**Two-wheeled, radio-controlled talking toy robot**

**Who and why**
- Children of six and up drive it from another room and talk through it with friends or parents.
- Its handset exists already. This brief covers the robot only.

**What it does**
- Drives forward and back, and turns on the spot both ways.
- Plays sounds and carries speech both ways. Its eyes light up.
- Arms pose by hand, at least 40° forward and back. Each hand holds a round stick or flag, 7 mm thick and 10 g, wherever the arm is set.

**Targets**
- 100,000 a year. This is a cheap product.
- At most 145 mm high, 125 mm wide and 100 mm deep, over everything.
- At most 250 g with cells.
- 0.15 to 0.25 m/s on a hard floor.

**Power and radio**
- 4.5 V from AAA cells (IEC R03, up to 10.5 x 44.5 mm), as in the handset.
- 2.4 GHz, to match the handset. The robot stops when the signal is lost.

**What children do to it**
- Pull it by its carrying point with 70 N.
- Press down on a hand with 30 N.
- Hold or twist a wheel. The drive must survive.
- Drop it 0.9 m from a table onto a hard floor.

**Environment and rules**
- Indoors, on floors and tables, among dust and hair.
- EN 71-1 and EN IEC 62115. The cells come out only with a tool, and no loose screw may be left in a child's reach.

**Who makes it**
- A contract toy maker with its own moulding, painting, printing and assembly lines. Toolmakers, metal pressers, turners, die casters, spring and wire shops, rubber moulders, board assemblers and motor makers are close by.

## Design

**Two motors in a narrow body**

Turning on the spot both ways means that each wheel needs its own drive. One motor with a reversing clutch is cheaper, but it turns only one way. I take two brushed 130 motors, a cheap and common size.

Placed end to end, two 25 mm motors with 1.5 mm rear bosses and two 11.9 mm gearboxes measure 77 mm. Side by side, with their shafts pointing opposite ways, motors and gearboxes fit in 53 mm. The hands hang beside the wheels, so the longer layout would push each hand out by 12 mm and make the robot 137 mm wide, against a limit of 125. Side by side it is. The motors' centres lie 16.6 mm apart on a 45° slant, with their flats, which are 15.1 mm apart on each motor, facing each other.

With 43 mm wheels, 0.2 m/s is about 89 rpm. The motor turns at about 8,900 rpm on a hard floor, so I need roughly 100:1. Four spur stages, 8:25 and three of 10:32, give 102.4:1 and 0.196 m/s.

For torque, a motor gives 0.5 mN·m near 7,600 rpm. With 0.7 of it passing the gears, the wheel gets 0.0005 x 102.4 x 0.7 = 0.036 N·m. A 230 g robot puts about 0.87 N on each wheel. Even at a friction of 1 the tread can use only 0.87 x 0.0215 = 0.019 N·m.

The child's hand is the real load. Twisting a wheel with 20 N at the tread puts 0.43 N·m on the last gear. At 0.055 N·m its tooth carries 0.055 / 0.0064 = 8.6 N, about 30 MPa on a face of 2.7 mm at module 0.4. At 0.43 N·m that would be over 200 MPa, and no plastic tooth stands it. So each wheel gets a slip clutch set at 0.055 N·m: two sprung acetal noses in an 18-tooth star.

Both gearbox halves use the same acetal case and cover, so one pair of moulds serves both sides. Gears that run free on steel pins are acetal. The pinion and the output gear are pressed onto steel, so they are nylon, which stretches further before it splits. The closed case keeps hair out.

**Standing up**

Two wheels need a third support. Balancing electronically needs a tilt sensor and motors that never rest, which is wrong for a cheap toy. So the weight must lie behind the axle.

The three cells do that. They lie across the back, centred 27.8 mm behind the axle and 22.4 mm above the floor. In the head they would raise the centre of mass by 34.5/230 x 73 = 11.0 mm. I estimate that centre at 9.5 mm behind the axle and 49 mm up.

The underside of the cell bay is only about 4 mm off the floor, so no castor fits beneath it. An 8 mm acetal roller stands behind the bay instead, 42 mm behind the axle, and carries 9.5/42 = 23% of the weight. It is crowned by 0.4 mm so that it slips sideways in a turn. Two fins on the front shell, 1.2 to 1.5 mm off the floor, catch a forward pitch after about 7°.

**One seam for everything**

Head and body are one piece of styling, split into front and rear shells. A left and right split would run through the face and the battery door. The front-to-rear seam also passes through the shoulders, so each arm's peg is trapped between the shells without a screw.

At 100,000 a year, steel moulds pay for themselves. The shells are ABS with 1.6 mm walls and 0.6° of draft on most inner features. A step joint closes the seam, and six tapping screws hold it. The rear shell needs slides for the cover's toe windows, the roller fork and the roller pin's hole. I accept these, because they save separate brackets. Black and silver trim is moulded separately, which gives clean colour edges without masking.

**Arms, handle and a child's weight**

The 30 N on a hand acts 24 mm outside the shoulder's outer bearing. That is 719 N·mm on a 5.4 mm peg with a 2.2 mm core, or 48 MPa. ABS yields near 40, so the arms are nylon with 30% glass, which bears about 100 even when moist. The inner bearing takes about 719 / 8.6 = 84 N, or 8 MPa on its 2 mm width.

A 170 mm stick of 10 g, leaning at 45°, asks about 5 mN·m of the shoulder. A silicone pad squeezed by 0.55 mm should hold about 12 mN·m. Stops limit the arm to 45° each way. The stick stands on a small ledge at the foot of the grip.

The handle's 70 N is shared by two legs. Taken back to the seat, 35 N x 18 mm on a 6.5 mm section gives 23 MPa, which ABS carries. A pull at one corner could put nearly all 70 N on one leg, up to 46 MPa.

**Voice, light and wires**

The main board stands behind the face, with the radio, voice controller, amplifier and motor bridges. A small eye board lights a diffuser, which shines through a dark mask. Apart from the four sockets, the boards' components aren't in the model yet. The 28 mm speaker fires backwards from the head. The microphone sits in the chest in a rubber boot, away from the speaker.

The motors share the cells with the logic, so 1000 µF behind a diode feeds the 2.5 V side. The controller ramps each start and lets a motor coast before it reverses.

Battery, motor and microphone wires run up the hollow neck, and none crosses a moving joint. The four plugs have two, three, four and five pins. When the battery is plugged in, the only other free socket is the speaker's, and the battery's plug is too wide for it.

**Putting it together and opening it**

1. The front shell lies on its face and takes trim, microphone, face, boards and the finished gearbox, then strips and arms.
2. The rear shell gets handle, switch, speaker, roller, friction pads and contacts. Its leads are long enough to plug in before it closes.
3. Ears, crown panel and backpack follow, and then the cells.

Wheels and clutches go on before the motors, while an anvil can still reach the axle from inside. The tapping screws are all 2.2 mm, in two lengths. Only the battery cover, which is opened often, has an M2 screw in a brass insert. A washer keeps that screw on the cover.

**Against the brief**

- Size: met, at about 130 high, 113 wide over the hands with their play, and 88 mm deep.
- Mass: estimated at 230 g before leads and the boards' components, for which the limit of 250 leaves 20 g; to be weighed.
- Speed: 0.196 m/s by calculation, to be tested. Turning both ways: met. At a friction of 1 the roller asks 0.51 x 42 / 74 = 0.29 N of each tread, which grips with 0.87.
- Supply: met, with three AAA cells in series. The largest fit, with 10.8 mm across and 3.4 mm left for the spring.
- Arms: 45° each way, met. A 7 mm stick that stands upright overlaps the ear by about 1 mm and must lean outward in the grip to pass it, so the hold on a stick is to be tested.
- 30 N on a hand: peg and inner bearing pass by calculation; the outer bearing and the seam round it are to be tested.
- 70 N on the handle: the legs pass for a pull in the middle. At a corner that isn't shown, and how far the socket helps must be worked out. Each screw could see 630 / 3.3 = 190 N, or nearly twice that in a pull at its corner, if its socket gave no help, so the joint is to be tested.
- Twisted wheel: the clutch answers it, but its slip torque is to be tested.
- Sound, speech, lit eyes, 2.4 GHz link and stop on lost signal: to be tested once the boards are filled.
- Cells behind a tool, no loose screw: met at rest; that the cover also holds the cells in a fall is to be tested. The two standards: to be tested.
- 0.9 m drop: to be tested, with a softer wheel. By the sum below the axle holds only 546 N at the tread's edge, and it isn't shown that wheel and shell give the 4.0 mm which that asks.
- Dust and hair: the gears are boxed in, but hair can still wind round the axle outside the box; to be tested.
- Cost: not costed; due before moulds are ordered.

I know the weak spots:

- A fall onto one wheel tries the axle. About 200 N on the tread, 5.25 mm outside the bearing, would give 400 MPa in a 3 mm journal and bend soft steel for good. Harder steel alone, with a yield point of 900 MPa, would bend above 200 x 900 / 400 = 450 N. To stop at that force, a robot of the full 250 g needs 0.25 x 9.81 x 0.9 = 2.21 J / 450 N = 4.9 mm, more than a hard wheel and shell give. So the axle is 42CrMo4, quenched and tempered to 900 MPa, and its journal is 4 mm thick, which brings the 400 MPa down to 400 x 27/64 = 169. Its stem in the gearbox is the weaker part. It can't be thicker than 3 mm, because the third gear's teeth pass it by 0.24 mm. At its shoulder it takes 9.1/15.8 of the 1,050 N·mm, or 228 MPa, so it bends above 200 x 900 / 228 = 790 N, or 790 x 5.25 / 7.6 = 546 N at the tread's outer edge. Wheel and shell must then give at least 2.21 J / 546 N = 4.0 mm. Hard ABS hardly will, so a softer wheel must be designed, and the drop test must show whether it does.
- In a fall on its back, I estimate that the cells draw the cover's toes up by 1.1 mm. Toes that end flush with the bay's wall would overlap it by 1.7 mm, which is too close to setting cells free before a child. So the toes are 1 mm longer, which leaves 2.7 - 1.1 = 1.6 mm. They stand out under the bay, 3.2 mm off the floor, and their windows are 1.7 mm from front to back, so that the cover can tilt out by 15°.
- A hand passes the wheel's boss by about 1 mm, against which the shoulder's play has yet to be summed.
- On half-used cells an abrupt reversal leaves the logic an estimated 2.2 V, and it needs 2.0. I must measure this on nearly empty cells.
- There is no encoder, so timed moves drift as the cells run down.
- On a carpet the fins would drag. If the buyer, still to be asked, wants it to run there, they must be raised.

design.py (build123d, millimetres) builds the pieces and their assembly, and ends with product, the parts list, where each made piece names the folder of its shop programs. Its other words: bodies: what moves as one, the first standing still; joins: how the copies of a body hold; joints: a tree, each at 0 in the pose drawn; holds_by: the pair that keeps a setting, or hand, or load; flexible: thin and springy; stops: copies that meet at the end of a range; couples: gears, screws, belts and cables; rolls: how it runs on the floor; cables: drawn only; order: each copy with the way it comes from, and how far; show: about six seconds of the product at work; along: threaded on before the wire is fixed; yearly: how many are made in a year; spec: the ratings, loads, sizes and flows of such a product; turn: leaves its place by turning; drives: what moves each axis; tools: tool points with their payload. Part 1 of 3:

FILE: design.py
"""A two-wheeled, radio-controlled talking toy robot. Its handset, a separate controller, is left out."""
import math
from functools import cache

from build123d import *


# The face looks to -y and +x is the robot's left. Both shells are drawn along y and meet at SEAM.
SEAM = 4
WALL = 1.6
DRAFT = 0.6
LIP_H, LIP_T, LIP_UNDER, LIP_PLAY = 0.8, 0.62, 0.9, 0.06  # step joint round the seam
BURIED = 0.55  # ribs and bosses end this far under the skin
TRIM_GAP = 0.08  # under trim that lies on the skin

# Head. An outline is: half width, bottom, top, fullness above, fullness below, widening toward the top.
HEAD_RIM = (46.3, 60, 126.2, 3.9, 4.5, 0.03)
FACE = (38, 67.6, 122, 4, 7.5, 0.05)
BEZEL, BEZEL_FULL = 0.8, 4.6
FACE_Y, FACE_Z, FACE_R, FACE_TILT = -21, 95, 340, 5.4
FACE_CENTRE = Vector(0, FACE_Y + FACE_R * math.cos(math.radians(FACE_TILT)), FACE_Z - FACE_R * math.sin(math.radians(FACE_TILT)))
BACK_Y, BACK_Z = 50, 86  # tip of the back of the head
BACK_FULL = (2.5, 2.3, 1.35)  # how long its sides, bottom and top stay full
TEMPLE = (42.9, 2.4, 117.6)  # oval dimple above each ear
TEMPLE_SIZE, TEMPLE_DEEP = (8.2, 3.6), 0.22
CHEEK_LINES, CHEEK_LINE_Y, CHEEK_LINE_W = (74.6, 112.1), -9.5, 0.5

# Body: z, half width, depth before the seam, depth behind it, fullness in front
BODY = [(3.2, 23, 4.5, 17, 2), (4.2, 25.8, 9, 21, 2), (6.2, 28, 15, 24.5, 2.1), (10, 30, 21.6, 27.5, 2.5), (17, 31.2, 25.3, 29.2, 3),
        (25, 31.5, 26.6, 29.6, 3.05), (33, 31.1, 25.9, 29.3, 2.75), (41, 29, 22.5, 28.3, 2.4), (49, 26.4, 17.8, 26.6, 2.05), (55, 25.5, 15.4, 25.2, 1.9),
        (59, 25.8, 15.7, 25.2, 1.9), (62.5, 27.8, 18, 26.2, 2), (68, 30, 19.5, 28, 2)]
BODY_BACK_FULL = 3.5
LEAN = 0.026  # draft of the body's halves at the seam
CHEST_Z = 47.2
CHEST_DIMPLES, DIMPLE_DEEP = [(-5.4, 6.6), (-11.6, 4.8), (-16.9, 3.2)], 0.4  # x, diameter
KEEL_DIMPLES, KEEL_Z = (-10, 0, 10), 9.4
FIN_X, FIN_T, FIN_LIFT, FIN_TOE, FIN_RAKE = 28, 2.6, 1.2, -15, 12

# Face
LENS_SUNK, LENS_T, LENS_PLAY = 0.4, 1, 0.12
MASK_T, LEDGE_T, LEDGE_W = 1, 1.4, 2.5  # the eye mask lies behind the lens, on a ledge
MASK_FRONT = LENS_SUNK + LENS_T
MASK_BACK = MASK_FRONT + MASK_T
EYE_X, EYE_Z = 17.8, 94
EYE_RINGS, EYE_LINE, EYE_SPLIT = [(13.4, 11.9), (7.6, 6.6)], 2.3, 2  # half width and half height of each ring
DIFFUSER_T, DIFFUSER_RIM = 1.1, 1.2
BOX_Y, BOX_T, BOX_FOOT_X, BOX_SCREW_Z = -9.2, 1.2, 38.4, 11.5  # light box
EYE_BOARD, EYE_BOARD_Y, EYE_PEG_X, EYE_PEG_HOLE = (47, 12), -6.5, 6.5, 2
EYE_LEADS, EYE_LEAD_PITCH = (11.5, -3.5), 3.6
MAIN_BOARD, MAIN_BOARD_Y, MAIN_HOLE_X, BOARD_T, BOARD_HOLE, BOARD_CORNER = (62, 36), 0, 27, 1, 2.4, 1.5
# JST PH sockets: pins, x and y on the board. No two are alike, and the battery's plug is too wide for the only other one that is free by then
SOCKETS, PH_PITCH, PH_ROW = {"Battery": (3, -3, -14.5), "Motor": (4, 10, -14.5), "Front": (5, -15, -14.5), "Speaker": (2, -10, 13.5)}, 2, 0.5

# Trim
STRIP_Z, STRIP_H, STRIP_T, STRIP_R, STRIP_HOOK, STRIP_PLAY = 93, 9.4, 1, 4.5, 1.4, 0.12
STRIP_LINE = [(45.9, SEAM), (44.6, -18), (38.2, -18.7)]  # its outer face, from the seam round the corner to the lens
EAR_AT, EAR_TURN, EAR_D, EAR_FACE_D, EAR_RISE = (46.8, 4, 93.5), 6, 29.2, 24.8, 1.8  # a skirt follows the front shell's draft down to the skin
EAR_DOTS, EAR_DOT_D, EAR_EYE_D = 7.2, 3.2, 5.8
EAR_KEY_Z, CROWN_KEY_X, KEY_T, KEY_L, KEY_DEEP, KEY_PLAY = 8, 10, 1.6, 4.4, 3, 0.15  # keys that are cemented in notches of the rear shell
TRIM_WALL = 2  # of the cored front halves of ears and crown
CROWN, CROWN_Y, CROWN_TOP, CROWN_R, CROWN_BEVEL = (34.6, 12.6), 1.8, (0, -21, 130.7), 150, 32
CROWN_SLOT, CROWN_SLOT_Y, CROWN_HOLE_PITCH = (27, 3.4), 5.4, 5
DISC_AT, DISC_FACING = (7.8, -14.3, CHEST_Z), (0.16, -0.85, 0.5)
DISC_D, DISC_RING_D, DISC_SUNK, DISC_SLOT = 13.8, 17.6, 0.8, (3.4, 1.9)
MIC_TUBE_D, MIC_BORE, MIC_Y, BOOT_L, BOOT_GRIP, BOOT_LIP = 9.4, 7.4, -10.4, 3.9, 0.35, 0.6
BELLY, BELLY_Z, BELLY_R, BELLY_T, BELLY_BORDER, BELLY_EDGE = (41.8, 20.6), 25.1, 4, 1.7, 2, 1.3
BELLY_RING_X, BELLY_RING_D, RIDGE_W, RIDGE_H = 11.5, 6.4, 0.9, 0.45
KITE = [(0, 32), (7.6, 22.4), (5, 19.3)]
BELLY_STEP = [(19.2, 20), (8.6, 20), (6.4, 17.4)]
STAKE_X, STAKE_D, STAKE_Y, STAKE_HEAD = 13, 2.6, -18.8, (4.4, 0.9)
HANDLE_X, HANDLE_Y, HANDLE_Z, HANDLE_D, HANDLE_BEND = 13.8, 60, (94.6, 105.4), 6.8, 5
HANDLE_SEAT_Y, HANDLE_GROOVE = 42, 2.8
TANK_X, TANK_Z, TANK_D, TANK_END = 18, (46.8, 53.8), 8.6, 35
TANK_PEG_Y, PACK_SEAT, PACK_FLOOR, PACK_PAD_D = 22, 28.6, 1.4, 4.8  # the backpack has a peg in each lower tank and a screw in each upper one

# Microphone capsule
ELECTRET_MIC_D = 6  # diameter of the can
ELECTRET_MIC_H = 2.7  # height of the can, without terminals and cloth (0.2)
ELECTRET_MIC_FELT = 4.4  # diameter of the dust cloth
ELECTRET_MIC_PORT = 0.8  # sound hole under the cloth
ELECTRET_MIC_PITCH = 2.2  # between the terminals
ELECTRET_MIC_PAD = 1.3  # solder pad
ELECTRET_MIC_PAD_T = 0.2  # how far the solder stands out behind
ELECTRET_MIC_PIN_D = 0.4  # pin diameter (a capsule without pins: within the solder)
ELECTRET_MIC_PIN_L = 0.2  # how far the pins stand out behind (without pins: the solder's height)

# Screws 2.2 for plastics, all
SCREW_D, SCREW_L, LONG_SCREW_L, PILOT, CLEAR, BOSS_D, WELL_D, WELL_FLOOR = 2.2, 6.5, 13, 1.75, 2.4, 4.4, 4.8, 1.5
PILOT_DEEP = 12
HEAD_SCREWS, CHEST_SCREWS = ([(side * x, z, 6) for side in (1, -1)] for x, z in ((26, 115), (TANK_X, TANK_Z[0])))  # x, z, and y where boss and well meet
BAY_SCREWS = [(x, 8.7, 13.6) for x in (15.4, -19.6)]  # the left one clears a cell spring, the right one a motor
SHELL_SCREWS = HEAD_SCREWS + CHEST_SCREWS + BAY_SCREWS

# Speaker and switch in the back of the head
SPEAKER_D, SPEAKER_Y, SPEAKER_Z, SLOT_W, SLOT_PITCH = 28, 32.5, 82, 1.8, 3.8
SWITCH, SWITCH_Y, SWITCH_Z, SWITCH_LEVER, SWITCH_TRAVEL, SWITCH_PITCH = (12.7, 6.9, 8), 39.5, 102.5, (4, 3, 4), 4, 4.7

# Bay for three IEC R03 cells, 10.5 x 44.5 at most
CELL_D, CELL_L, CELL_PITCH, CELL_Y, CELL_Z = 10.3, 44.3, 10.8, 27.8, 22.4
BAY_X, BAY_FLOOR, BAY_MOUTH, BAY_WALL, COVER_T = 24.6, 22.6, 33.4, 2, 2
BAY_H = 3 * CELL_PITCH
BAY_LOW = CELL_Z - BAY_H / 2
COVER_X, COVER_LAP, COVER_PLAY, COVER_RIM, COVER_TILT = 25.4, 0.8, 0.1, 1.2, 15  # the cover lies flush in a rim, and tilts out on its toes
COVER_SCREW_Z, COVER_TAB_X, COVER_TAB_R, COVER_RIB = 44.3, 12, 3.6, (1.2, 1.6)
TOES_X, TOE_W, TOE_T, TOE_L, TOE_TAPER, TOE_GUSSET = (9.5, 18), 6, 1.2, BAY_WALL + 1, 0.4, 3  # the toes stand out under the wall, to keep their hold in a fall, and taper so that they can tilt in it
COVER_SEAT, COVER_FLOOR, COVER_CUP_D = 32.4, 1.5, 6.8  # the screw's head lies sunk in a cup
KEEPER_D, KEEPER_T, INSERT_D, INSERT_L = 4.5, 0.5, 3, 4  # the washer that keeps the screw captive, and its M2 insert
CONTACT_T, CONTACT_W, CONTACT_H, CONTACT_RIB, CONTACT_CORNER = 0.3, 10.6, 9.4, 0.9, 0.5
PIP_D, PIP_H = 1.7, 0.7  # meets a plus pole, or centres a spring
BARB_H, BARB_W, BARB_BITE = 0.4, 2, 0.09
SPRING_D, SPRING_WIRE, SPRING_COILS, SPRING_FREE = 4, 0.4, 3.5, 5.8  # lands within the minus pole's flat (4.3), with 1.9 N on the shortest cell (43.3) and 3.8 N on the longest
TAG_W, TAG_L, TAG_HOLE = 2, 3.4, 0.9
TAG_EYE = CONTACT_W / 2 + TAG_L - TAG_W / 2
CONTACTS = [(-1, 0, 1), (1, 0, 2), (-1, 1, 2), (1, 2, 1)]  # side, lowest cell and number of cells of each plate, from plus to minus
TAGS = [(side, k) for side, k, cells in CONTACTS if cells == 1]
LEAD_X, LEAD_LANE, LEAD_CLIP, LEAD_CLIPS_Z = -21.5, 0.8, (1, 3, 1.8), range(18, 39, 5)  # the red lead weaves between clips, up the side where the gearbox leaves 2.7 free

# Tail roller. It stands behind the bay, where it bears under a quarter of the weight.
ROLLER_Y, ROLLER_D, ROLLER_W, ROLLER_HUB, ROLLER_BORE, ROLLER_CROWN, ROLLER_PLAY = 42, 8, 4, (3.2, 5), 1.7, 0.4, 0.2
CHEEK_T, CHEEK_R, CHEEK_ROOT_Y = 3, 2, 17
ROLLER_PIN_D, ROLLER_PIN_L, ROLLER_PIN_HEAD, ROLLER_PIN_TIGHT = 1.5, 10, (3, 0.6), 0.02  # a knurl under the head bites into the left cheek, and is drawn plain

# Wheels
WHEEL_D, WHEEL_X, TREAD_W, TREAD_ROUND, GROOVES, GROOVE_W, GROOVE_DEEP = 43, 33, 7.9, 1.6, 36, 1.2, 0.7
WHEEL_BORE_D, HUB_X, HUB_END, HUB_PLAY, HUB_D, RIB_TOP = 39, 32.1, 39.6, 0.15, 9.4, 36.8
CAP_RING_D, CAP_RISE, CAP_BOSS_R, CAP_BOSS_D, CAP_BOSS_ANGLE = 30.8, 2.8, 11.9, 8, -32
AXLE_Z = WHEEL_D / 2
AXLE_D, AXLE_X, AXLE_L, AXLE_PLAY, AXLE_CHAMFER = 4, 15.9, 26, 0.2, 0.3
STEM_D, AXLE_HEAD_D, AXLE_HEAD_T = 3, 6, 1  # the output gear is pressed up the stem against the head, which passes a pull on the wheel to the gear cover
KNURL_TIGHT = 0.04  # on the wire; the knurls rise 0.16 over it and so bite 0.2, but are drawn plain
GATE_WELL_D, GATE_WELL_DEEP, GEAR_GATE_R, WHEEL_GATE_R = 2, 0.5, 3.6, 7.6  # gates lie sunk, away from the faces that run

# Slip clutch in each wheel. Two sprung noses sit in a star, and let go at SLIP either way: over twice what the tread
# can pass to a rubber mat, and low enough that a held or forced wheel neither strips the last gear (30 MPa) nor stalls the motor.
STAR_TEETH, STAR_ROOT, STAR_TIP, STAR_BORE = 18, 7.8, 9.2, 6.6  # radii
SLEEVE_D, SLEEVE_PLAY, SLEEVE_END, CLUTCH_TOP = 6.6, 0.2, 42.9, 41.2
PAWL_T, PAWL_H, PAWL_TIP, PAWL_ROOT, NOSE_D = 1.1, 4, (0, 10.3), (12.8, 8.6), 2
SLIP = 0.055  # N m

# Arms
SHOULDER_Z, SHOULDER_X, ELBOW_X, ARM_SWEEP, ARM_DROOP, ARM_SWING = 55.5, 26, 29.5, 11.5, 27, 45
STUB_D, UPPER_D, UPPER_L, FORE_D, WRIST_R = 5.4, 6.6, 4.8, 7.8, 0.8
GRIP_AT, GRIP_D, GRIP_BORE, GRIP_GAP, GRIP_Z, GRIP_CHAMFER, GRIP_TURN = 21.7, 12.4, 7.6, 6.8, (-17.3, -2.4), 1.5, -14
GRIP_LEDGE, GRIP_LEDGE_T = 2.4, 1.5  # a pencil or flag stands on it, at the foot of the palm
SOCKET_END, SOCKET_D, SOCKET_FLARE = 26.8, 7.6, 28  # the shells rise in a collar round the shoulder
PEG_PLAY, PEG_END, PEG_CORE, FLANGE_X, FLANGE_D, FLANGE_T, STOP_R, STOP_W = 0.2, 16.8, 2.2, 22, 7.6, 2.4, 4.6, 3.4  # the stub runs on as a peg in two bearings
FLANGE_PLAY, INNER_BEARING = 0.2, (2, 6.5)  # each side of the flange; the bearing's width and its height over the axis, both at the seam
BRAKE, BRAKE_X, BRAKE_SQUEEZE = (1.9, 4, 2.4), 23.6, 0.55  # rubber pad that rubs on the peg with about 12 mN m
BRAKE_FLOOR = SEAM + STUB_D / 2 - BRAKE_SQUEEZE + BRAKE[2]
ARM_GROOVE = 2.6  # cored from below

# Gearbox. Two like halves; each has the axle as its z, and leans by GEAR_LEAN about it.
GEAR_LEAN = 45
STAGES = [(0.5, 8, 25, 0.45), (0.4, 10, 32, 0.35), (0.4, 10, 32, 0.35), (0.4, 10, 32, 0.35)]  # module, pinion, wheel, shift
RATIO = math.prod(wheel / pinion for _, pinion, wheel, _ in STAGES)
BACKLASH = 0.07
MOTOR_D, MOTOR_FLATS, MOTOR_L, MOTOR_BOSS, MOTOR_SHAFT, MOTOR_TAG_X = 20.1, 15.1, 25, 6.1, 2, 6.6  # size 130
MOTOR_SHAFT_L, MOTOR_STOP, MOTOR_STOP_D, CRUSH_TIP = 9, (4.2, 4.6), 2.4, 0.5  # two posts back the end cap beside its boss; their tips crush on a long motor
MOTOR_AT, FIRST_ANGLE, THIRD_ANGLE = Vector(3.7, 8.3), -34, -56
PLATE_Z, PLATE_T, CASE_WALL, CASE_RIM, CASE_ROOF, CUP_L = 14.5, 1.3, 1.2, 20.5, 25.2, 10
CASE_LIP, CASE_LIP_H, CASE_LIP_TAPER, SPIGOT_D, SPIGOT_L, PILOT_PLAY = 0.68, 0.7, 8, 3.2, 1, 0.06  # a lip pilots the cover, two spigots the other half
LAYER_Z, LAYER_PITCH, WHEEL_FACE, PINION_FACE, OUTPUT_FACE = 16.3, 2, 1.8, 2.9, 2.7
MOTOR_PINION_Z, MOTOR_PINION_L, PINION_CAP_D, PINION_CAP_T = 16.4, 4.8, 3.1, 0.8  # the shaft's end bottoms in the pinion's cap
PIN_D, PIN_L, PINS_Z, PIN_BOSS_D, SEAT_D, PIN_TIGHT, PIN_LEAD_IN, GEAR_BORE = 1.5, 12, (14.8, 15.6, 15.6), 3.8, 3.2, 0.03, 0.35, 1.62  # pressed home in the cover; free in the case, where a floor or the motor shuts them in
ANVIL_D = 1.6  # a pin comes up here under the axle while the clutch is pressed on
TIE_AT, STAY_AT, CASE_EAR_D, CASE_EAR_T = Vector(23.7, -2.3), Vector(-10.8, 0), 4.8, 1.5
BEARING_D, BEARING_END, STAY_D = 7, 31.7, 3.8
COLLAR_D, COLLAR_END = 9.2, 29  # ribs round the bearing, which pass a pull on the wheel to the shell
CENTRES = [m * (pinion + wheel) / 2 for m, pinion, wheel, _ in STAGES]


def heading(degrees):
    return Vector(math.cos(math.radians(degrees)), math.sin(math.radians(degrees)))


def tan(degrees):
    return math.tan(math.radians(degrees))


FIRST_AT = MOTOR_AT + heading(FIRST_ANGLE) * CENTRES[0]
THIRD_AT = heading(THIRD_ANGLE) * CENTRES[3]
SPAN = THIRD_AT - FIRST_AT
SECOND_AT = FIRST_AT + SPAN / 2 + Vector(-SPAN.Y, SPAN.X).normalized() * math.sqrt(CENTRES[1] ** 2 - SPAN.length**2 / 4)
SHAFTS = [MOTOR_AT, FIRST_AT, SECOND_AT, THIRD_AT, Vector(0, 0)]
LEANING = Vector(0, heading(GEAR_LEAN).X, heading(GEAR_LEAN).Y)
DRIVE = {side: Location(Plane((0, 0, AXLE_Z), LEANING, (side, 0, 0))) for side in (1, -1)}
CHEST = Plane(DISC_AT, Vector(-DISC_FACING[1], DISC_FACING[0], 0), DISC_FACING)
CHEST_SEAT = CHEST.offset(-DISC_SUNK).origin
STOP_Y = STOP_R * math.sin(math.radians(ARM_SWING)) + STOP_W / 2
OUTPUT_Z = LAYER_Z + 3 * LAYER_PITCH
AXLE_HEAD_Z = OUTPUT_Z + OUTPUT_FACE
AXLE_SEAT = AXLE_HEAD_Z + AXLE_HEAD_T + 0.1
CHEEK_X = ROLLER_HUB[1] / 2 + ROLLER_PLAY
FORK_X = CHEEK_X + CHEEK_T
PLATE_FACE = BAY_X - CONTACT_T
CELL_END = PLATE_FACE - PIP_H  # where the plus pole bears
SPRING_L = CELL_END + PLATE_FACE - CELL_L
BASE = (Align.CENTER, Align.CENTER, Align.MIN)


# ---------------------------------------------------------------- the skin

def squircle(angle, full):
    """A point of the unit outline that runs from a circle (2) toward a square."""
    c, s = math.cos(angle), math.sin(angle)
    r = (abs(c) ** full + abs(s) ** full) ** (-1 / full)
    return r * c, r * s


def half_outline(half, z0, z1, above, below, widen, count=24):
    """x and z of the left half of an outline, from bottom to top, closer together in the corners."""
    turns = [math.pi * (k / count - 0.5) for k in range(count + 1)]
    points = [squircle(t + 0.06 * math.sin(4 * t), above if t > 0 else below) for t in turns]
    return [(half * u * (1 + widen * v), (z0 + z1) / 2 + (z1 - z0) / 2 * v) for u, v in points]


def grown(outline, by):
    return (outline[0] + by, outline[1] - by, outline[2] + by, *outline[3:])


def curve(points, start=None, end=None):
    ways = [start * (points[1] - points[0]).length, end * (points[-1] - points[-2]).length] if start else None
    return Edge.make_spline(points, ways, parameters=list(range(len(points))), scale=False)


def closed(half):
    """A closed section from its left half."""
    out = Vector(1, 0, 0)
    return Wire([curve(half, out, -out), curve([Vector(-p.X, p.Y, p.Z) for p in half[::-1]], -out, out)])


def section(outline, y):
    return Face(closed([Vector(x, y, z) for x, z in half_outline(*outline)]))


def face_y(x, z):
    return FACE_CENTRE.Y - math.sqrt(FACE_R**2 - x * x - (z - FACE_CENTRE.Z) ** 2)


@cache
def head(side, depth=0):
    """The front (-1) or rear (1) half of the head, depth under its skin."""
    rim, rings = grown(HEAD_RIM, -depth), []
    if side < 0:
        for degrees in (0, 8, 15, 21.5, 27, 32, 36.5, 41, 46, 52, 60, 69, 79, 90):
            u, v = squircle(math.radians(degrees), BEZEL_FULL)
            share = 1 - u * (1 - 0.14 * v)
            flat = [(a + (c - a) * share, b + (d - b) * share) for (a, b), (c, d) in zip(half_outline(*rim), half_outline(*grown(FACE, BEZEL - depth)))]
            rings.append([Vector(x, SEAM + v * (face_y(x, z) + depth - SEAM), z) for x, z in flat])
        rings += [[Vector(x, face_y(x, z) + depth, z) for x, z in half_outline(*grown(FACE, -by - depth))] for by in (0.5, 2, 3.8, 6)]
        rings.append([Vector(x, face_y(25, FACE_Z) + depth + tan(FACE_TILT) * (z - FACE_Z), z) for x, z in half_outline(*grown(FACE, -9 - depth))])
    else:
        half, z0, z1, above, below, widen = rim
        for degrees in (0, 5, 11, 18, 26, 34, 42, 50, 58, 66, 73, 80, 86):
            v = math.sin(math.radians(degrees))
            wide, low, high = (math.sqrt(1 - v**full) * (1 - 0.04 * v) for full in BACK_FULL)
            row = (half * wide, BACK_Z + (z0 - BACK_Z) * low, BACK_Z + (z1 - BACK_Z) * high, above + (2 - above) * v, below + (2 - below) * v, widen)
            rings.append([Vector(x, SEAM + (BACK_Y - depth - SEAM) * v, z) for x, z in half_outline(*row)])
    return Solid.make_loft([closed(ring) for ring in rings])


def inset(rings, depth):
    """The rings of a skin, moved square to it."""
    def moved(i, j):
        along = rings[i][min(j + 1, len(rings[i]) - 1)] - rings[i][max(j - 1, 0)]
        over = rings[min(i + 1, len(rings) - 1)][j] - rings[max(i - 1, 0)][j]
        return rings[i][j] + along.cross(over).normalized() * depth
    return [[moved(i, j) for j in range(len(ring))] for i, ring in enumerate(rings)]


@cache
def body_rings(side, depth):
    ends = [[2 * a - b for a, b in zip(*BODY[:2])], *BODY, [2 * b - a for a, b in zip(*BODY[-2:])]]
    between = [[(9 * (b + c) - a - d) / 16 for a, b, c, d in zip(*ends[k:k + 4])] for k in range(len(BODY) - 1)]
    rings, floor = [], BODY[0][0]
    for z, half, front, back, full in [row for pair in zip(BODY, between) for row in pair] + [BODY[-1]]:
        deep, full = (front, full) if side < 0 else (back, BODY_BACK_FULL)
        rise = max(12 - z, 0) / (12 - floor)  # the underside has its draft too
        points = [squircle(math.pi * k / 20, full) for k in range(21)]
        rings.append([Vector(u * (half - LEAN * deep * v), SEAM + side * deep * v, z + LEAN * deep * v * rise) for u, v in points])
    rim = inset([[ring[0] + Vector(0, y, 0) for y in (0, 1)] for ring in rings], -depth)
    rings = inset(rings, -side * depth)
    for ring, (edge, _) in zip(rings, rim):
        ring[0], ring[-1] = Vector(edge.X, SEAM, edge.Z), Vector(-edge.X, SEAM, edge.Z)
    rings[0] = [Vector(p.X, p.Y, floor + depth * 0.97 + LEAN * abs(p.Y - SEAM)) for p in rings[0]]
    rings[-1] = [Vector(p.X, p.Y, BODY[-1][0] + depth / 2) for p in rings[-1]]
    return rings


@cache
def body(side, depth=0):
    """The front (-1) or rear (1) half of body and neck, depth under its skin."""
    return Solid.make_loft([Wire([curve(ring), Edge.make_line(ring[-1], ring[0])]) for ring in body_rings(side, depth)])


@cache
def skin(side, depth=0):
    return head(side, depth).fuse(body(side, depth))


@cache
def seam_outline(depth):
    """The section of head and body at the seam, depth under the skin."""
    left, right = ([ring[k] for ring in body_rings(1, depth)] for k in (0, -1))
    trunk = Wire([Edge.make_spline(left), Edge.make_line(left[-1], right[-1]), Edge.make_spline(right[::-1]), Edge.make_line(right[0], left[0])])
    with BuildSketch() as outline:
        for face in (section(grown(HEAD_RIM, -depth), SEAM), Face(trunk)):
            add(Plane.XZ.offset(-SEAM).to_local_coords(face))
    return outline.sketch


# ---------------------------------------------------------------- small features

def across(y):
    """The plane at y, with x and z as its axes; it looks forward."""
    return Plane.XZ.offset(-y)


def both(*shapes):
    return [s for shape in shapes for s in (shape, shape.mirror(Plane.YZ))]


def block(x0, x1, y0, y1, z0, z1):
    return Solid.make_box(abs(x1 - x0), abs(y1 - y0), abs(z1 - z0), Plane((min(x0, x1), min(y0, y1), min(z0, z1))))


def drawn(sketch, y0, y1, draft=DRAFT):
    """A sketch in x and z, drawn from y0 to y1 and narrowing on its way."""
    way, faces = Vector(0, y1 - y0, 0), [across(y0) * face for face in sketch.faces()]
    faces = [face if face.normal_at().dot(way) > 0 else -face for face in faces]
    solids = [Solid.extrude_taper(face, way, draft) if draft else Solid.extrude(face, way) for face in faces]
    return solids[0] if len(solids) == 1 else Compound(solids)


def pad(x0, x1, z0, z1, y0, y1, draft=DRAFT, radius=0):
    with BuildSketch() as outline:
        with Locations(((x0 + x1) / 2, (z0 + z1) / 2)):
            RectangleRounded(abs(x1 - x0), abs(z1 - z0), radius) if radius else Rectangle(abs(x1 - x0), abs(z1 - z0))
    return drawn(outline.sketch, y0, y1, draft)


def rod(start, end, d, draft=0):
    """Round, d across at its start, and widening by draft toward its end."""
    way = Vector(end) - Vector(start)
    plane = Plane(start, z_dir=way)
    return Solid.make_cone(d / 2, d / 2 + way.length * tan(draft), way.length, plane) if draft else Solid.make_cylinder(d / 2, way.length, plane)


def post(x, z, y0, y1, d, draft=DRAFT):
    return rod((x, y0, z), (x, y1, z), d, draft)


def pilot(x, z, y0, y1, d=PILOT):
    """The cored hole that a screw for plastics cuts into, from its mouth at y0."""
    return post(x, z, y0, y1, d, -0.5)


def stud(at, z0, z1, d, draft=DRAFT):
    return rod((at.X, at.Y, z0), (at.X, at.Y, z1), d, draft)


def turned(points, plane=Plane.XY):
    """A profile of radius and height, turned about the plane's normal."""
    with BuildPart() as part:
        with BuildSketch(Plane.XZ):
            Polygon(*points, align=None)
        revolve(axis=Axis.Z)
    return (plane * part.part).solid()


def behind_face(depth):
    return Solid.make_sphere(FACE_R - depth, Plane(FACE_CENTRE))


def face_prism(by):
    return Solid.extrude(section(grown(FACE, by), FACE_Y - 10), (0, 30, 0))


def seam_band(outer, inner, slack):
    """The step joint's band; it stops at the axles, shoulders, ears and crown."""
    with BuildSketch() as band:
        add(seam_outline(outer))
        add(seam_outline(inner), mode=Mode.SUBTRACT)
        for z, high in ((AXLE_Z, 10), (SHOULDER_Z + 2, 14), (STRIP_Z, 24)):
            with Locations((0, z)):
                Rectangle(66 if z < HEAD_RIM[1] else 100, high + 2 * slack, mode=Mode.SUBTRACT)
        with Locations((0, HEAD_RIM[2])):
            Rectangle(2 * CROWN_KEY_X + 8 + 2 * slack, 12, mode=Mode.SUBTRACT)
    return band.sketch


def beyond_strip(depth, high):
    """All that lies outside the left strip's face, moved in by depth; the band widens forward for draft."""
    (x0, y0), (x1, y1), (x2, y2) = STRIP_LINE
    lean, slope = Vector(0, tan(FACE_TILT), 1), (x0 - x1) / (y0 - y1)
    with BuildSketch() as plan:
        with BuildLine():
            FilletPolyline((x0 - depth + 4 * slope, y0 + 4), (x1 - depth, y1 + depth), (x2 - 2, y2 + depth - 0.2), radius=STRIP_R - depth)
            Polyline((x2 - 2, y2 + depth - 0.2), (x2 - 2, -30), (55, -30), (55, y0 + 4), (x0 - depth + 4 * slope, y0 + 4))
        make_face()
    prism = Solid.extrude(plan.face().translate(Vector(0, 0, STRIP_Z) - lean * 15), lean * 30)
    return prism & pad(30, 60, STRIP_Z - high / 2 - 0.2, STRIP_Z + high / 2 + 0.2, -28, SEAM + 2)


def strip_wall_x(y):
    """The inner face of the front shell behind the strip."""
    (x0, y0), (x1, y1), _ = STRIP_LINE
    return x0 - STRIP_T - WALL + (y - y0) * (x0 - x1) / (y0 - y1)


def chest_recess(more=0):
    r = DISC_D / 2 + 0.3 + more
    return turned([(0, -DISC_SUNK - more), (r, -DISC_SUNK - more), (r + 1.1, 0.2), (r + 2.2, 1.8), (0, 1.8)], CHEST)


def shoulder_bore():
    return rod((PEG_END - 1, SEAM, SHOULDER_Z), (SHOULDER_X + 3, SEAM, SHOULDER_Z), STUB_D + PEG_PLAY)


def shoulder_pads(side):
    """Half of the left shoulder's outer and inner bearing, and between them the stop for the arm's lug."""
    (wide, high), far, lean = INNER_BEARING, SEAM + side * 24, 24 * tan(DRAFT)
    inner, outer = FLANGE_X - 2 * FLANGE_PLAY - FLANGE_T, FLANGE_X
    foot = TANK_Z[0] + (WELL_D / 2 + 0.1 if side > 0 else 1.3)  # the inner one stands on the chest screw's well or boss
    return [pad(outer - lean, 34, SHOULDER_Z - 4.2, SHOULDER_Z + 4.2, far, SEAM), pad(inner - wide - lean, inner + lean, foot, SHOULDER_Z + high + lean, far, SEAM),
            pad(inner - 1, outer + 1, SHOULDER_Z + 1.6, SHOULDER_Z + 3.8, far, SEAM + side * STOP_Y)]


def shoulder_collar(side):
    return rod((SOCKET_END, SEAM, SHOULDER_Z), (SOCKET_END - 3.6, SEAM, SHOULDER_Z), SOCKET_D, SOCKET_FLARE) & block(0, 40, SEAM, SEAM + side * 10, 0, 130)


def axle_notch():
    with BuildPart() as notch:
        with BuildSketch(Plane.YZ.offset(CASE_ROOF + 2)):
            with Locations((SEAM, AXLE_Z)):
                SlotCenterToCenter(2 * SEAM, BEARING_D + 0.1)
        extrude(amount=8)
    return notch.solid()


def front_notches():
    """What opens toward the seam in the front shell."""
    hook = block(40, 48, SEAM - STRIP_HOOK - 0.05, SEAM + 1, STRIP_Z - 3.1, STRIP_Z + 3.1)
    return both(axle_notch(), shoulder_bore(), hook)


def rear_notches():
    """What opens toward the seam in the rear shell."""
    y0, y1, w = SEAM - 1, SEAM + KEY_L + 2 * KEY_PLAY, KEY_T / 2 + KEY_PLAY
    ears = [pad(40, 49, EAR_AT[2] + dz - w, EAR_AT[2] + dz + w, y0, y1) for dz in (-EAR_KEY_Z, EAR_KEY_Z)]
    return both(shoulder_bore(), *ears, pad(CROWN_KEY_X - w, CROWN_KEY_X + w, 120, 129, y0, y1))


# ---------------------------------------------------------------- shells

def make_front_shell():
    stay = (DRIVE[1] * Location(STAY_AT)).position
    with BuildPart() as room:
        add(head(-1, WALL))
        add(behind_face(MASK_BACK + LEDGE_T), mode=Mode.INTERSECT)
        add(body(-1, WALL))

    with BuildPart() as fin:
        with BuildSketch(Plane.YZ) as side:
            Polygon((FIN_TOE, FIN_LIFT + 0.3), (SEAM, FIN_LIFT), (SEAM, 22), (FIN_TOE + 20.5 * tan(FIN_RAKE), 22), align=None)
            fillet(side.vertices().sort_by(Axis.X)[0], 1.8)
        extrude(amount=40)
        add(pad(FIN_X - FIN_T / 2 - 0.1, FIN_X + FIN_T / 2 + 0.1, -2, 25, SEAM + 1, FIN_TOE - 1), mode=Mode.INTERSECT)

    with BuildPart() as fork:  # holds the gearbox against the wheels' torque
        add(pad(PLATE_Z - 1.8, PLATE_Z, 0, stay.Z + 3.9, -26, stay.Y + 0.8))
        add([rod((0, stay.Y, stay.Z), (20, stay.Y, stay.Z), STAY_D + 0.15), block(0, 20, stay.Y, 0, stay.Z - STAY_D / 2 - 0.05, stay.Z + STAY_D / 2 + 0.05)], mode=Mode.SUBTRACT)

    with BuildPart() as fittings:
        add([post(x, z, y, -24, BOSS_D, 0.5) for x, z, y in CHEST_SCREWS + BAY_SCREWS])
        add([pad(x - 0.75, x + 0.75, 0, z, -20, SEAM - LIP_H - 0.5) for x, z, _ in BAY_SCREWS])  # tie the low bosses to the floor
        add(both(post(BOX_FOOT_X, EYE_Z, BOX_Y, -19, BOSS_D), post(BOX_FOOT_X, EYE_Z, BOX_Y + BOX_T + 0.6, BOX_Y - 1, 2, 0)))
        add(both(beyond_strip(STRIP_T + WALL, 21.5) & block(39, 50, -30, SEAM, 0, 130)))
        add(both(*shoulder_pads(-1), fork.solid(), post(STAKE_X, BELLY_Z, STAKE_Y, -24, STAKE_HEAD[0] + 1)))
        add(turned([(0, -DISC_SUNK - WALL), (DISC_D / 2 + 0.6, -DISC_SUNK - WALL), (DISC_D / 2 + 3.6, 0), (0, 0)], CHEST))
        add(skin(-1, BURIED).fuse(block(-40, 40, SEAM, 30, 0, 130)), mode=Mode.INTERSECT)

    with BuildPart() as dimples:
        with BuildSketch(across(-5)):
            for x, d in CHEST_DIMPLES:
                with Locations((x, CHEST_Z)):
                    Ellipse(d / 2, d / 2 * -DISC_FACING[1])
            with Locations(*[(x, KEEL_Z) for x in KEEL_DIMPLES]):
                SlotOverall(6, 1.5)
        extrude(amount=20)
        add(body(-1, DIMPLE_DEEP), mode=Mode.SUBTRACT)

    with BuildPart() as window:  # behind the lens; the upper corners stay, to carry two bosses
        add(face_prism(-LEDGE_W))
        add(both(pad(HEAD_SCREWS[0][0] - 4, 45, HEAD_SCREWS[0][1] - 4, 130, -40, 10, 0, 3), post(BOX_FOOT_X, EYE_Z, -40, 10, BOSS_D + 3, 0)), mode=Mode.SUBTRACT)
        add(block(-50, 50, BOX_Y, 20, 0, 130), mode=Mode.SUBTRACT)
        add(behind_face(MASK_BACK + LEDGE_T + 0.5), mode=Mode.SUBTRACT)

    with BuildPart() as shell:
        add(skin(-1))
        add(both(fin.solid(), shoulder_collar(-1)))
        add(turned([(0, -1.5), (DISC_RING_D / 2 + 1.3, -1.5), (DISC_RING_D / 2, 0.15), (0, 0.15)], CHEST))
        add(room.part, mode=Mode.SUBTRACT)
        add(drawn(seam_band(LIP_UNDER - LIP_PLAY, WALL + 0.8, -LIP_PLAY), SEAM + 1, SEAM - LIP_H - LIP_PLAY, 0), mode=Mode.SUBTRACT)
        add(fittings.part)
        x, z, y = HEAD_SCREWS[0]
        add(both(post(x, z, y, face_y(x, z) + MASK_BACK + LEDGE_T / 2, BOSS_D, 0.5)))
        add(both(post(x, z, y - PILOT_DEEP - 1.2, FACE_Y, SCREW_D)), mode=Mode.SUBTRACT)  # cored from under the lens
        add(face_prism(0) - behind_face(MASK_BACK), mode=Mode.SUBTRACT)
        add(window.part, mode=Mode.SUBTRACT)
        add(both(beyond_strip(STRIP_T, STRIP_H + 0.1)), mode=Mode.SUBTRACT)
        add([chest_recess(), post(CHEST_SEAT.X, CHEST_SEAT.Z, -22, -4, MIC_TUBE_D + 0.5, 0)], mode=Mode.SUBTRACT)
        add([*dimples.solids(), *head_marks(-1).solids()], mode=Mode.SUBTRACT)
        add(front_notches(), mode=Mode.SUBTRACT)
        add(both(post(STAKE_X, BELLY_Z, -26, STAKE_Y + 1, STAKE_D + 0.2, 0)), mode=Mode.SUBTRACT)
        for x, z, y in SHELL_SCREWS:
            add([pilot(x, z, y, y - PILOT_DEEP), post(x, z, y - 0.4, y + 0.1, PILOT, 45)], mode=Mode.SUBTRACT)
    return shell.part


def temple(more=0):
    at, out = Vector(TEMPLE), Vector(0.8, 0, 0.6)
    oval = Edge.make_ellipse(*(size / 2 + more for size in TEMPLE_SIZE), Plane(at - out * 1.2, (0, 1, 0), out))
    return Solid.extrude(Face(Wire([oval])), out * 2)


def head_marks(side):
    """The dimple over each ear, and on the front half two fine lines along each cheek."""
    with BuildPart() as marks:
        add(both(temple()))
        for z in CHEEK_LINES * (side < 0):
            add(both(block(40, 50, CHEEK_LINE_Y, SEAM + 1, z - CHEEK_LINE_W / 2, z + CHEEK_LINE_W / 2)))
        add(block(-60, 60, SEAM, SEAM - side * 20, 0, 130), mode=Mode.SUBTRACT)
        add(head(side, TEMPLE_DEEP), mode=Mode.SUBTRACT)
    return marks.part


def cell_z(k):
    return CELL_Z + (k - 1) * CELL_PITCH


def cover_toe_windows():
    return both(*[block(x - TOE_W / 2 - 0.2, x + TOE_W / 2 + 0.2, BAY_MOUTH - TOE_T - 0.55, BAY_MOUTH - 0.05, 0, BAY_LOW + 0.5) for x in TOES_X])


def cover_outline(more=0):
    """The battery cover with the wide tab that carries its screw."""
    low, top = BAY_LOW + 0.1 - more, BAY_LOW + BAY_H + COVER_LAP + more
    with BuildSketch() as outline:
        with Locations((0, (low + top) / 2)):
            RectangleRounded(2 * (COVER_X + more), top - low, 1 + more)
        add(cover_tab(more))
        fillet([v for v in outline.vertices() if abs(v.Y - top) < 0.01 and abs(v.X) < COVER_TAB_X + 4], 4 - more)
    return outline.sketch


def cover_tab(more):
    foot, r = BAY_LOW + BAY_H + COVER_LAP - COVER_TAB_R, COVER_TAB_R + more
    return belt_round([(Vector(COVER_TAB_X - COVER_TAB_R / 2, foot), r), (Vector(0, COVER_SCREW_Z), r), (Vector(COVER_TAB_R / 2 - COVER_TAB_X, foot), r)])


def roller_cheek():
    """One side of the roller's fork; it runs out forward as a rib under the bay."""
    z, lean, back = ROLLER_D / 2, (ROLLER_Y - CHEEK_ROOT_Y) * tan(DRAFT), BAY_MOUTH + COVER_T
    with BuildPart() as cheek:
        with BuildSketch(Plane.YZ):
            with BuildLine():
                Polyline((ROLLER_Y, z + CHEEK_R), (back - 1, z + CHEEK_R + 0.08), (back - 1, z + 1), (CHEEK_ROOT_Y, z + 0.5), (CHEEK_ROOT_Y, z), (back - 1, z - CHEEK_R - 0.2), (ROLLER_Y, z - CHEEK_R))
                ThreePointArc((ROLLER_Y, z - CHEEK_R), (ROLLER_Y + CHEEK_R, z), (ROLLER_Y, z + CHEEK_R))
            make_face()
        extrude(amount=10)
        add(pad(CHEEK_X - lean, FORK_X + lean, -1, 10, CHEEK_ROOT_Y - 0.5, ROLLER_Y + 3), mode=Mode.INTERSECT)
    return cheek.solid()


def roller_pin_hole():
    """Blind in the right cheek."""
    r, floor, at = (ROLLER_PIN_D - ROLLER_PIN_TIGHT) / 2, FORK_X - ROLLER_PIN_L - 0.5, Vector(0, ROLLER_Y, ROLLER_D / 2)
    return turned([(0, floor), (r, floor), (r, FORK_X - 0.3), (r + 0.6, FORK_X + 0.3), (0, FORK_X + 0.3)], Plane(at, z_dir=(1, 0, 0)))


def screw_well(x, z, y, more=0):
    return post(x, z, y + WELL_FLOOR - more, BACK_Y, WELL_D + 2 * more, 0.5)


def handle_socket(more=0):
    return post(HANDLE_X, HANDLE_Z[0], HANDLE_SEAT_Y - more, BACK_Y + 2, HANDLE_D - 0.1 + 2 * more, 1)


def switch_recess(more=0):
    w, h = SWITCH[0] / 2 + more, 2.8 + more
    return pad(-w, w, SWITCH_Z - h, SWITCH_Z + h, BACK_Y + 2, SWITCH_Y + 1.4 - more, 1, 1.5)

def make_rear_shell():
    back, top, insert_end = BAY_MOUTH + COVER_T, BAY_LOW + BAY_H, COVER_SEAT - KEEPER_T - INSERT_L
    with BuildPart() as room:
        add(skin(1, WALL))
        add(pad(-BAY_X - WALL - 0.2, BAY_X + WALL + 0.2, -5, top + WALL + 0.2, back + 5, BAY_FLOOR - WALL), mode=Mode.SUBTRACT)

    with BuildPart() as fittings:
        add([post(x, z, y - 0.8, BACK_Y, WELL_D + 2, 0.5) for x, z, y in SHELL_SCREWS])
        add([pad(x - 2.6, x + 2.6, 0, z, BAY_FLOOR, y - 0.8) for x, z, y in BAY_SCREWS])
        add(both(*shoulder_pads(1), post(HANDLE_X, HANDLE_Z[0], HANDLE_SEAT_Y - WELL_FLOOR, BACK_Y, HANDLE_D + 3)))
        add(post(0, SPEAKER_Z, SPEAKER_Y, BACK_Y + 1, SPEAKER_D).cut(post(0, SPEAKER_Z, BACK_Y + 2, SPEAKER_Y - 1, SPEAKER_D - 3)))
        lug = pad(SPEAKER_D / 2 - 0.5, SPEAKER_D / 2 + 1.7, SPEAKER_Z - 0.8, SPEAKER_Z + 0.8, BACK_Y, SPEAKER_Y - 1.8).cut(post(0, SPEAKER_Z, SPEAKER_Y, 20, SPEAKER_D + 0.2, 0))
        add([lug.rotate(Axis((0, 0, SPEAKER_Z), (0, 1, 0)), turn) for turn in (20, 160, 270 - 22, 270 + 22)])
        w, h = SWITCH[0] / 2 + 1.5, SWITCH[1] / 2 + 1.5
        add(pad(-w, w, SWITCH_Z - h, SWITCH_Z + h, BACK_Y, SWITCH_Y - 5.5))
        add([post(0, COVER_SCREW_Z, insert_end - 2.2, back, 2 * INSERT_D), pad(-0.6, 0.6, top, COVER_SCREW_Z - 2, back, insert_end - 1.8), *both(post(TANK_X, TANK_Z[1], PACK_SEAT - 7.5, back, BOSS_D))])
        w, h, high = LEAD_CLIP
        for k, z in enumerate(LEAD_CLIPS_Z):
            x = LEAD_X + (-1) ** k * (LEAD_LANE + w) / 2
            add(pad(x - w / 2, x + w / 2, z - h / 2, z + h / 2, BAY_FLOOR - WALL + 0.2, BAY_FLOOR - WALL - high, radius=0.3))
        add(skin(1, BURIED).fuse(block(-40, 40, SEAM, -10, 0, 130)), mode=Mode.INTERSECT)

    with BuildPart() as bay:
        start = back + 0.6
        add(pad(-PLATE_FACE + CONTACT_RIB + 0.1, PLATE_FACE - CONTACT_RIB - 0.1, BAY_LOW - 0.1, top + 0.1, start, BAY_FLOOR))
        for side, first, count in CONTACTS:
            z0, z1 = cell_z(first) - CONTACT_H / 2, cell_z(first + count - 1) + CONTACT_H / 2
            play = BARB_H - BARB_BITE + (start - CELL_Y) * tan(DRAFT)
            add(pad(side * (PLATE_FACE - 0.25), side * (BAY_X + 0.15), z0 - play, z1 + play, start, CELL_Y - CONTACT_W / 2))
            add(pad(side * 20, side * (PLATE_FACE + 0.15), z0 + 0.6, z1 - 0.6, start, CELL_Y - CONTACT_W / 2))
        add(drawn(cover_outline(COVER_PLAY + 0.02), BAY_MOUTH, back + 1, 0))
        add(drawn(cover_tab(0), COVER_SEAT, back, 0) & block(-20, 20, 0, back, top + WALL + 0.2, 60))
        for k in (0.5, 1.5):  # ribs between the cells
            add(pad(-15, 15, cell_z(k) - 0.55, cell_z(k) + 0.55, BAY_FLOOR - 1, BAY_FLOOR + 2.4), mode=Mode.SUBTRACT)

    with BuildPart() as tongue:  # closes the front shell's notch behind the axle's bearing
        add(block(BODY[5][1] - WALL, BODY[5][1] - 0.3, SEAM + 0.5, 1.5, AXLE_Z - BEARING_D / 2 + 0.05, AXLE_Z + BEARING_D / 2 - 0.05))
        add(rod((0, 0, AXLE_Z), (40, 0, AXLE_Z), BEARING_D + 0.1), mode=Mode.SUBTRACT)

    with BuildPart() as shell:
        add(skin(1))
        add(pad(-BAY_X - BAY_WALL - 0.3, BAY_X + BAY_WALL + 0.3, BAY_LOW - BAY_WALL - 0.2, top + BAY_WALL + 0.2, SEAM + 6, back, radius=3))
        add([drawn(cover_tab(COVER_PLAY + COVER_RIM + 0.1), BAY_MOUTH - 6, back), *both(post(TANK_X, TANK_Z[1], PACK_SEAT, PACK_SEAT - 5, PACK_PAD_D), shoulder_collar(1))])
        add(room.part, mode=Mode.SUBTRACT)
        add(drawn(seam_band(LIP_UNDER, LIP_UNDER + LIP_T, 0), SEAM + 0.3, SEAM - LIP_H, 0))
        add([*fittings.solids(), *both(tongue.solid())])
        add(bay.part, mode=Mode.SUBTRACT)
        add(both(roller_cheek()))
        for x, z, y in SHELL_SCREWS:
            add([screw_well(x, z, y), post(x, z, y - 2, y + 2, CLEAR, 0), post(x, z, y, y - 1, BOSS_D + 0.15, 30)], mode=Mode.SUBTRACT)
        add(both(handle_socket(), post(HANDLE_X, HANDLE_Z[0], HANDLE_SEAT_Y - 2, HANDLE_SEAT_Y + 1, CLEAR, 0)), mode=Mode.SUBTRACT)
        with BuildSketch(across(BACK_Y + 1)):  # sound slots
            for k in range(-2, 3):
                with Locations((0, SPEAKER_Z + k * SLOT_PITCH)):
                    SlotOverall(2 * math.sqrt(11**2 - (k * SLOT_PITCH) ** 2), SLOT_W)
        extrude(amount=BACK_Y - SPEAKER_Y, mode=Mode.SUBTRACT)
        w, h = SWITCH[0] / 2 + 0.12, SWITCH[1] / 2 + 0.12
        add([pad(-w, w, SWITCH_Z - h, SWITCH_Z + h, SWITCH_Y - 7, SWITCH_Y), switch_recess()], mode=Mode.SUBTRACT)
        w, h = (SWITCH_LEVER[0] + SWITCH_TRAVEL + 1) / 2, (SWITCH_LEVER[1] + 1) / 2
        add(block(-w, w, SWITCH_Y - 1, SWITCH_Y + 3, SWITCH_Z - h, SWITCH_Z + h), mode=Mode.SUBTRACT)
        add([post(0, COVER_SCREW_Z, COVER_SEAT - KEEPER_T, back, KEEPER_D + 0.2, 0), post(0, COVER_SCREW_Z, insert_end - 1.2, COVER_SEAT, INSERT_D - 0.08, 0)], mode=Mode.SUBTRACT)
        add(both(pilot(TANK_X, TANK_Z[1], PACK_SEAT, PACK_SEAT - 6.3)), mode=Mode.SUBTRACT)
        for side, k in TAGS:  # the end contacts' tags pass the floor
            z = cell_z(k)
            add(block(side * (BAY_X - 1), side * (BAY_X + 0.02), BAY_FLOOR - WALL - 0.5, CELL_Y, z - TAG_W / 2 - 0.1, z + TAG_W / 2 + 0.1), mode=Mode.SUBTRACT)
        w, h = BRAKE[0] / 2, BRAKE[1] / 2
        add(both(block(BRAKE_X - w, BRAKE_X + w, SEAM + 1.5, BRAKE_FLOOR, SHOULDER_Z - h, SHOULDER_Z + h)), mode=Mode.SUBTRACT)
        add([*cover_toe_windows(), roller_pin_hole(), *rear_notches(), *head_marks(1).solids()], mode=Mode.SUBTRACT)
    return shell.part


def make_battery_cover():
    top, low, toe_y = BAY_LOW + BAY_H, BAY_LOW + 0.1, BAY_MOUTH - TOE_T - 0.15
    with BuildPart() as cover:
        add(drawn(cover_outline(), BAY_MOUTH, BAY_MOUTH + COVER_T, 0))
        add(pad(-CELL_L / 2 + 1, CELL_L / 2 - 1, top - 0.4 - COVER_RIB[0], top - 0.4, BAY_MOUTH, BAY_MOUTH - COVER_RIB[1]))  # stiffens the top edge
        add(post(0, COVER_SCREW_Z, COVER_SEAT, BAY_MOUTH, COVER_CUP_D, 0))
        add([post(0, COVER_SCREW_Z, COVER_SEAT + COVER_FLOOR, BAY_MOUTH + COVER_T, 4.4, 0), post(0, COVER_SCREW_Z, COVER_SEAT, BAY_MOUTH + 1, CLEAR, 0)], mode=Mode.SUBTRACT)
        with BuildSketch(*[Plane.YZ.offset(side * x) for x in TOES_X for side in (1, -1)]):  # toes, with gussets in the corner that the lowest cell leaves
            Polygon((toe_y + TOE_TAPER, BAY_LOW - TOE_L), (toe_y + TOE_T - 0.25, BAY_LOW - TOE_L), (toe_y + TOE_T, BAY_LOW - TOE_L + 0.25), (toe_y + TOE_T, low), (BAY_MOUTH, low),
                    (BAY_MOUTH, low + TOE_GUSSET), (toe_y, low + 1), (toe_y, low), align=None)
        extrude(amount=TOE_W / 2, both=True)
        with BuildSketch(across(BAY_MOUTH + COVER_T)):  # thumb grip
            with Locations((0, top - 7)):
                with GridLocations(1, 2.4, 1, 4):
                    SlotOverall(16, 1.1)
        extrude(amount=0.35, mode=Mode.SUBTRACT)
    return cover.part


def make_roller():
    """Crowned, so that it slips sideways when the robot turns on the spot."""
    r, w, bore, hub, end = ROLLER_D / 2, ROLLER_W / 2, ROLLER_BORE / 2, ROLLER_HUB[0] / 2, ROLLER_HUB[1] / 2
    with BuildPart() as roller:
        with BuildSketch(Plane.XZ):
            with BuildLine():
                ThreePointArc((r - ROLLER_CROWN, -w), (r, 0), (r - ROLLER_CROWN, w))
                Polyline((r - ROLLER_CROWN, w), (hub + 0.2, w), (hub, end), (bore + 0.3, end), (bore, end - 0.3),
                         (bore, 0.3 - end), (bore + 0.3, -end), (hub, -end), (hub + 0.2, -w), (r - ROLLER_CROWN, -w))
            make_face()
        revolve(axis=Axis.Z)
    return roller.part


def roller_pin_profile():
    """Radius and height, from the tip to the top of the head."""
    r, head, top = ROLLER_PIN_D / 2, ROLLER_PIN_HEAD[0] / 2, ROLLER_PIN_L + ROLLER_PIN_HEAD[1]
    return [(0, 0), (r - 0.2, 0), (r, 0.3), (r, ROLLER_PIN_L), (head, ROLLER_PIN_L), (head, top - 0.3), (head - 0.3, top), (0, top)]


def make_roller_pin():
    with BuildPart() as pin:
        with BuildSketch(Plane.XZ):
            Polygon(*roller_pin_profile(), align=None)
        revolve(axis=Axis.Z)
    return pin.part


# ---------------------------------------------------------------- face

def eye_rings(play=0):
    with BuildSketch() as rings:
        with Locations((EYE_X, EYE_Z), (-EYE_X, EYE_Z)):
            for a, b in EYE_RINGS:
                Ellipse(a + play, b + play)
                Ellipse(a - EYE_LINE - play, b - EYE_LINE - play, mode=Mode.SUBTRACT)
        with Locations((0, EYE_Z)):
            Rectangle(80, EYE_SPLIT - 2 * play, mode=Mode.SUBTRACT)
    return rings.sketch


def face_plate(front, back):
    return (face_prism(-LENS_PLAY) & behind_face(front)) - behind_face(back)


def make_lens():
    with BuildPart() as lens:
        add(face_plate(LENS_SUNK, MASK_FRONT))
    return lens.part


def make_eye_mask():
    """Opaque but for the rings; the lens is bonded to its rim."""
    with BuildPart() as mask:
        add(face_plate(MASK_FRONT, MASK_BACK))
        add(drawn(eye_rings(0.06), -30, -10, 0), mode=Mode.SUBTRACT)
        for z in (EYE_Z - BOX_SCREW_Z, EYE_Z + BOX_SCREW_Z):
            add(post(0, z, BOX_Y, face_y(0, z) + MASK_BACK - 0.5, BOSS_D - 0.2))
            add([pilot(0, z, BOX_Y, face_y(0, z) + MASK_BACK + 0.1), post(0, z, BOX_Y - 0.4, BOX_Y + 0.1, PILOT, 45)], mode=Mode.SUBTRACT)
    return mask.part


def make_eye_diffuser():
    with BuildPart() as rings:
        add(drawn(eye_rings(), -30, -10, 0))
        add(behind_face(MASK_FRONT + 0.1), mode=Mode.INTERSECT)
    with BuildPart() as diffuser:
        with BuildSketch(across(-10)):
            with Locations((EYE_X, EYE_Z), (-EYE_X, EYE_Z)):
                Ellipse(EYE_RINGS[0][0] + DIFFUSER_RIM, EYE_RINGS[0][1] + DIFFUSER_RIM)
            with Locations((0, EYE_Z)):
                Rectangle(EYE_X, 8)
        extrude(amount=20)
        add(behind_face(MASK_BACK), mode=Mode.INTERSECT)
        add(rings.part)
        add(behind_face(MASK_BACK + DIFFUSER_T), mode=Mode.SUBTRACT)
    return diffuser.part


def oval_cone(x, y0, y1, more, draft):
    a, b = EYE_RINGS[0]
    ends = ((y0, more), (y1, more + abs(y1 - y0) * tan(draft)))
    return Solid.make_loft([Wire([Edge.make_ellipse(a + m, b + m, Plane((x, y, EYE_Z), (1, 0, 0), (0, -1, 0)))]) for y, m in ends])


def make_light_box():
    back = BOX_Y + BOX_T
    with BuildPart() as box:
        add(both(oval_cone(EYE_X, BOX_Y, -22, DIFFUSER_RIM, -DRAFT)))
        add(both(oval_cone(EYE_X, BOX_Y, -23, 0, DRAFT)), mode=Mode.SUBTRACT)
        add(behind_face(MASK_BACK + DIFFUSER_T), mode=Mode.INTERSECT)
        with BuildSketch(across(back)):
            with Locations((0, EYE_Z)):
                RectangleRounded(2 * (EYE_X + EYE_RINGS[0][0] + 2), 2 * BOX_SCREW_Z + 6, 10)
                SlotCenterToCenter(2 * BOX_FOOT_X, 5.6)
                with GridLocations(2 * EYE_X, 1, 2, 1):
                    SlotOverall(12, 7, mode=Mode.SUBTRACT)  # the lamps shine through here
                with GridLocations(2 * BOX_FOOT_X, 1, 2, 1):
                    Circle(1.07, mode=Mode.SUBTRACT)
                with GridLocations(1, 2 * BOX_SCREW_Z, 1, 2):
                    Circle(CLEAR / 2, mode=Mode.SUBTRACT)
        extrude(amount=BOX_T)
        add(both(post(MAIN_HOLE_X, EYE_Z, MAIN_BOARD_Y, back, BOSS_D), post(EYE_PEG_X, EYE_Z, EYE_BOARD_Y, back, 3.2), post(EYE_PEG_X, EYE_Z, EYE_BOARD_Y + 1.4, back, 1.8, 0)))
        add([post(0, EYE_Z, EYE_BOARD_Y, back, BOSS_D), post(0, EYE_Z, BOX_Y - 4.6, BOX_Y, BOSS_D - 0.2)])
        add([*both(pilot(MAIN_HOLE_X, EYE_Z, MAIN_BOARD_Y, MAIN_BOARD_Y - 7)), pilot(0, EYE_Z, EYE_BOARD_Y, EYE_BOARD_Y - 6.2)], mode=Mode.SUBTRACT)
    return box.part


def make_eye_board():
    with BuildPart() as board:
        with BuildSketch():
            RectangleRounded(*EYE_BOARD, BOARD_CORNER)
            Circle(BOARD_HOLE / 2, mode=Mode.SUBTRACT)
            with GridLocations(2 * EYE_PEG_X, 1, 2, 1):
                Circle(EYE_PEG_HOLE / 2, mode=Mode.SUBTRACT)
        extrude(amount=BOARD_T)
    return board.part


def make_main_board():
    with BuildPart() as board:
        with BuildSketch():
            RectangleRounded(*MAIN_BOARD, BOARD_CORNER)
            with GridLocations(2 * MAIN_HOLE_X, 1, 2, 1):
                Circle(BOARD_HOLE / 2, mode=Mode.SUBTRACT)
        extrude(amount=BOARD_T)
    return board.part


# ---------------------------------------------------------------- trim

def make_left_strip():
    with BuildPart() as strip:
        add(beyond_strip(STRIP_T, STRIP_H - 0.1))
        add(beyond_strip(0, STRIP_H + 2), mode=Mode.SUBTRACT)
        add(block(STRIP_LINE[2][0], 50, -30, SEAM - STRIP_PLAY, 0, 130), mode=Mode.INTERSECT)
        add(block(strip_wall_x(SEAM), STRIP_LINE[0][0] - 0.6, SEAM - STRIP_HOOK, SEAM - STRIP_PLAY, STRIP_Z - 3, STRIP_Z + 3))  # caught in the seam
    return strip.part


def make_right_strip():
    return mirror(make_left_strip(), Plane.YZ)


@cache
def under_head_trim(depth):
    """The closed head, on which ears and crown lie."""
    return head(1, depth).fuse(head(-1, depth))


def trim_key(plane):
    """It leaves the plane against its normal, and has a lead-in at its tip."""
    with BuildPart() as key:
        with BuildSketch(plane.offset(0.8)):
            Rectangle(KEY_L, KEY_T)
        extrude(amount=-KEY_DEEP - 0.8, taper=DRAFT)
        chamfer(key.edges().group_by(Axis(plane.origin, plane.z_dir))[0], 0.35)
    return key.solid()
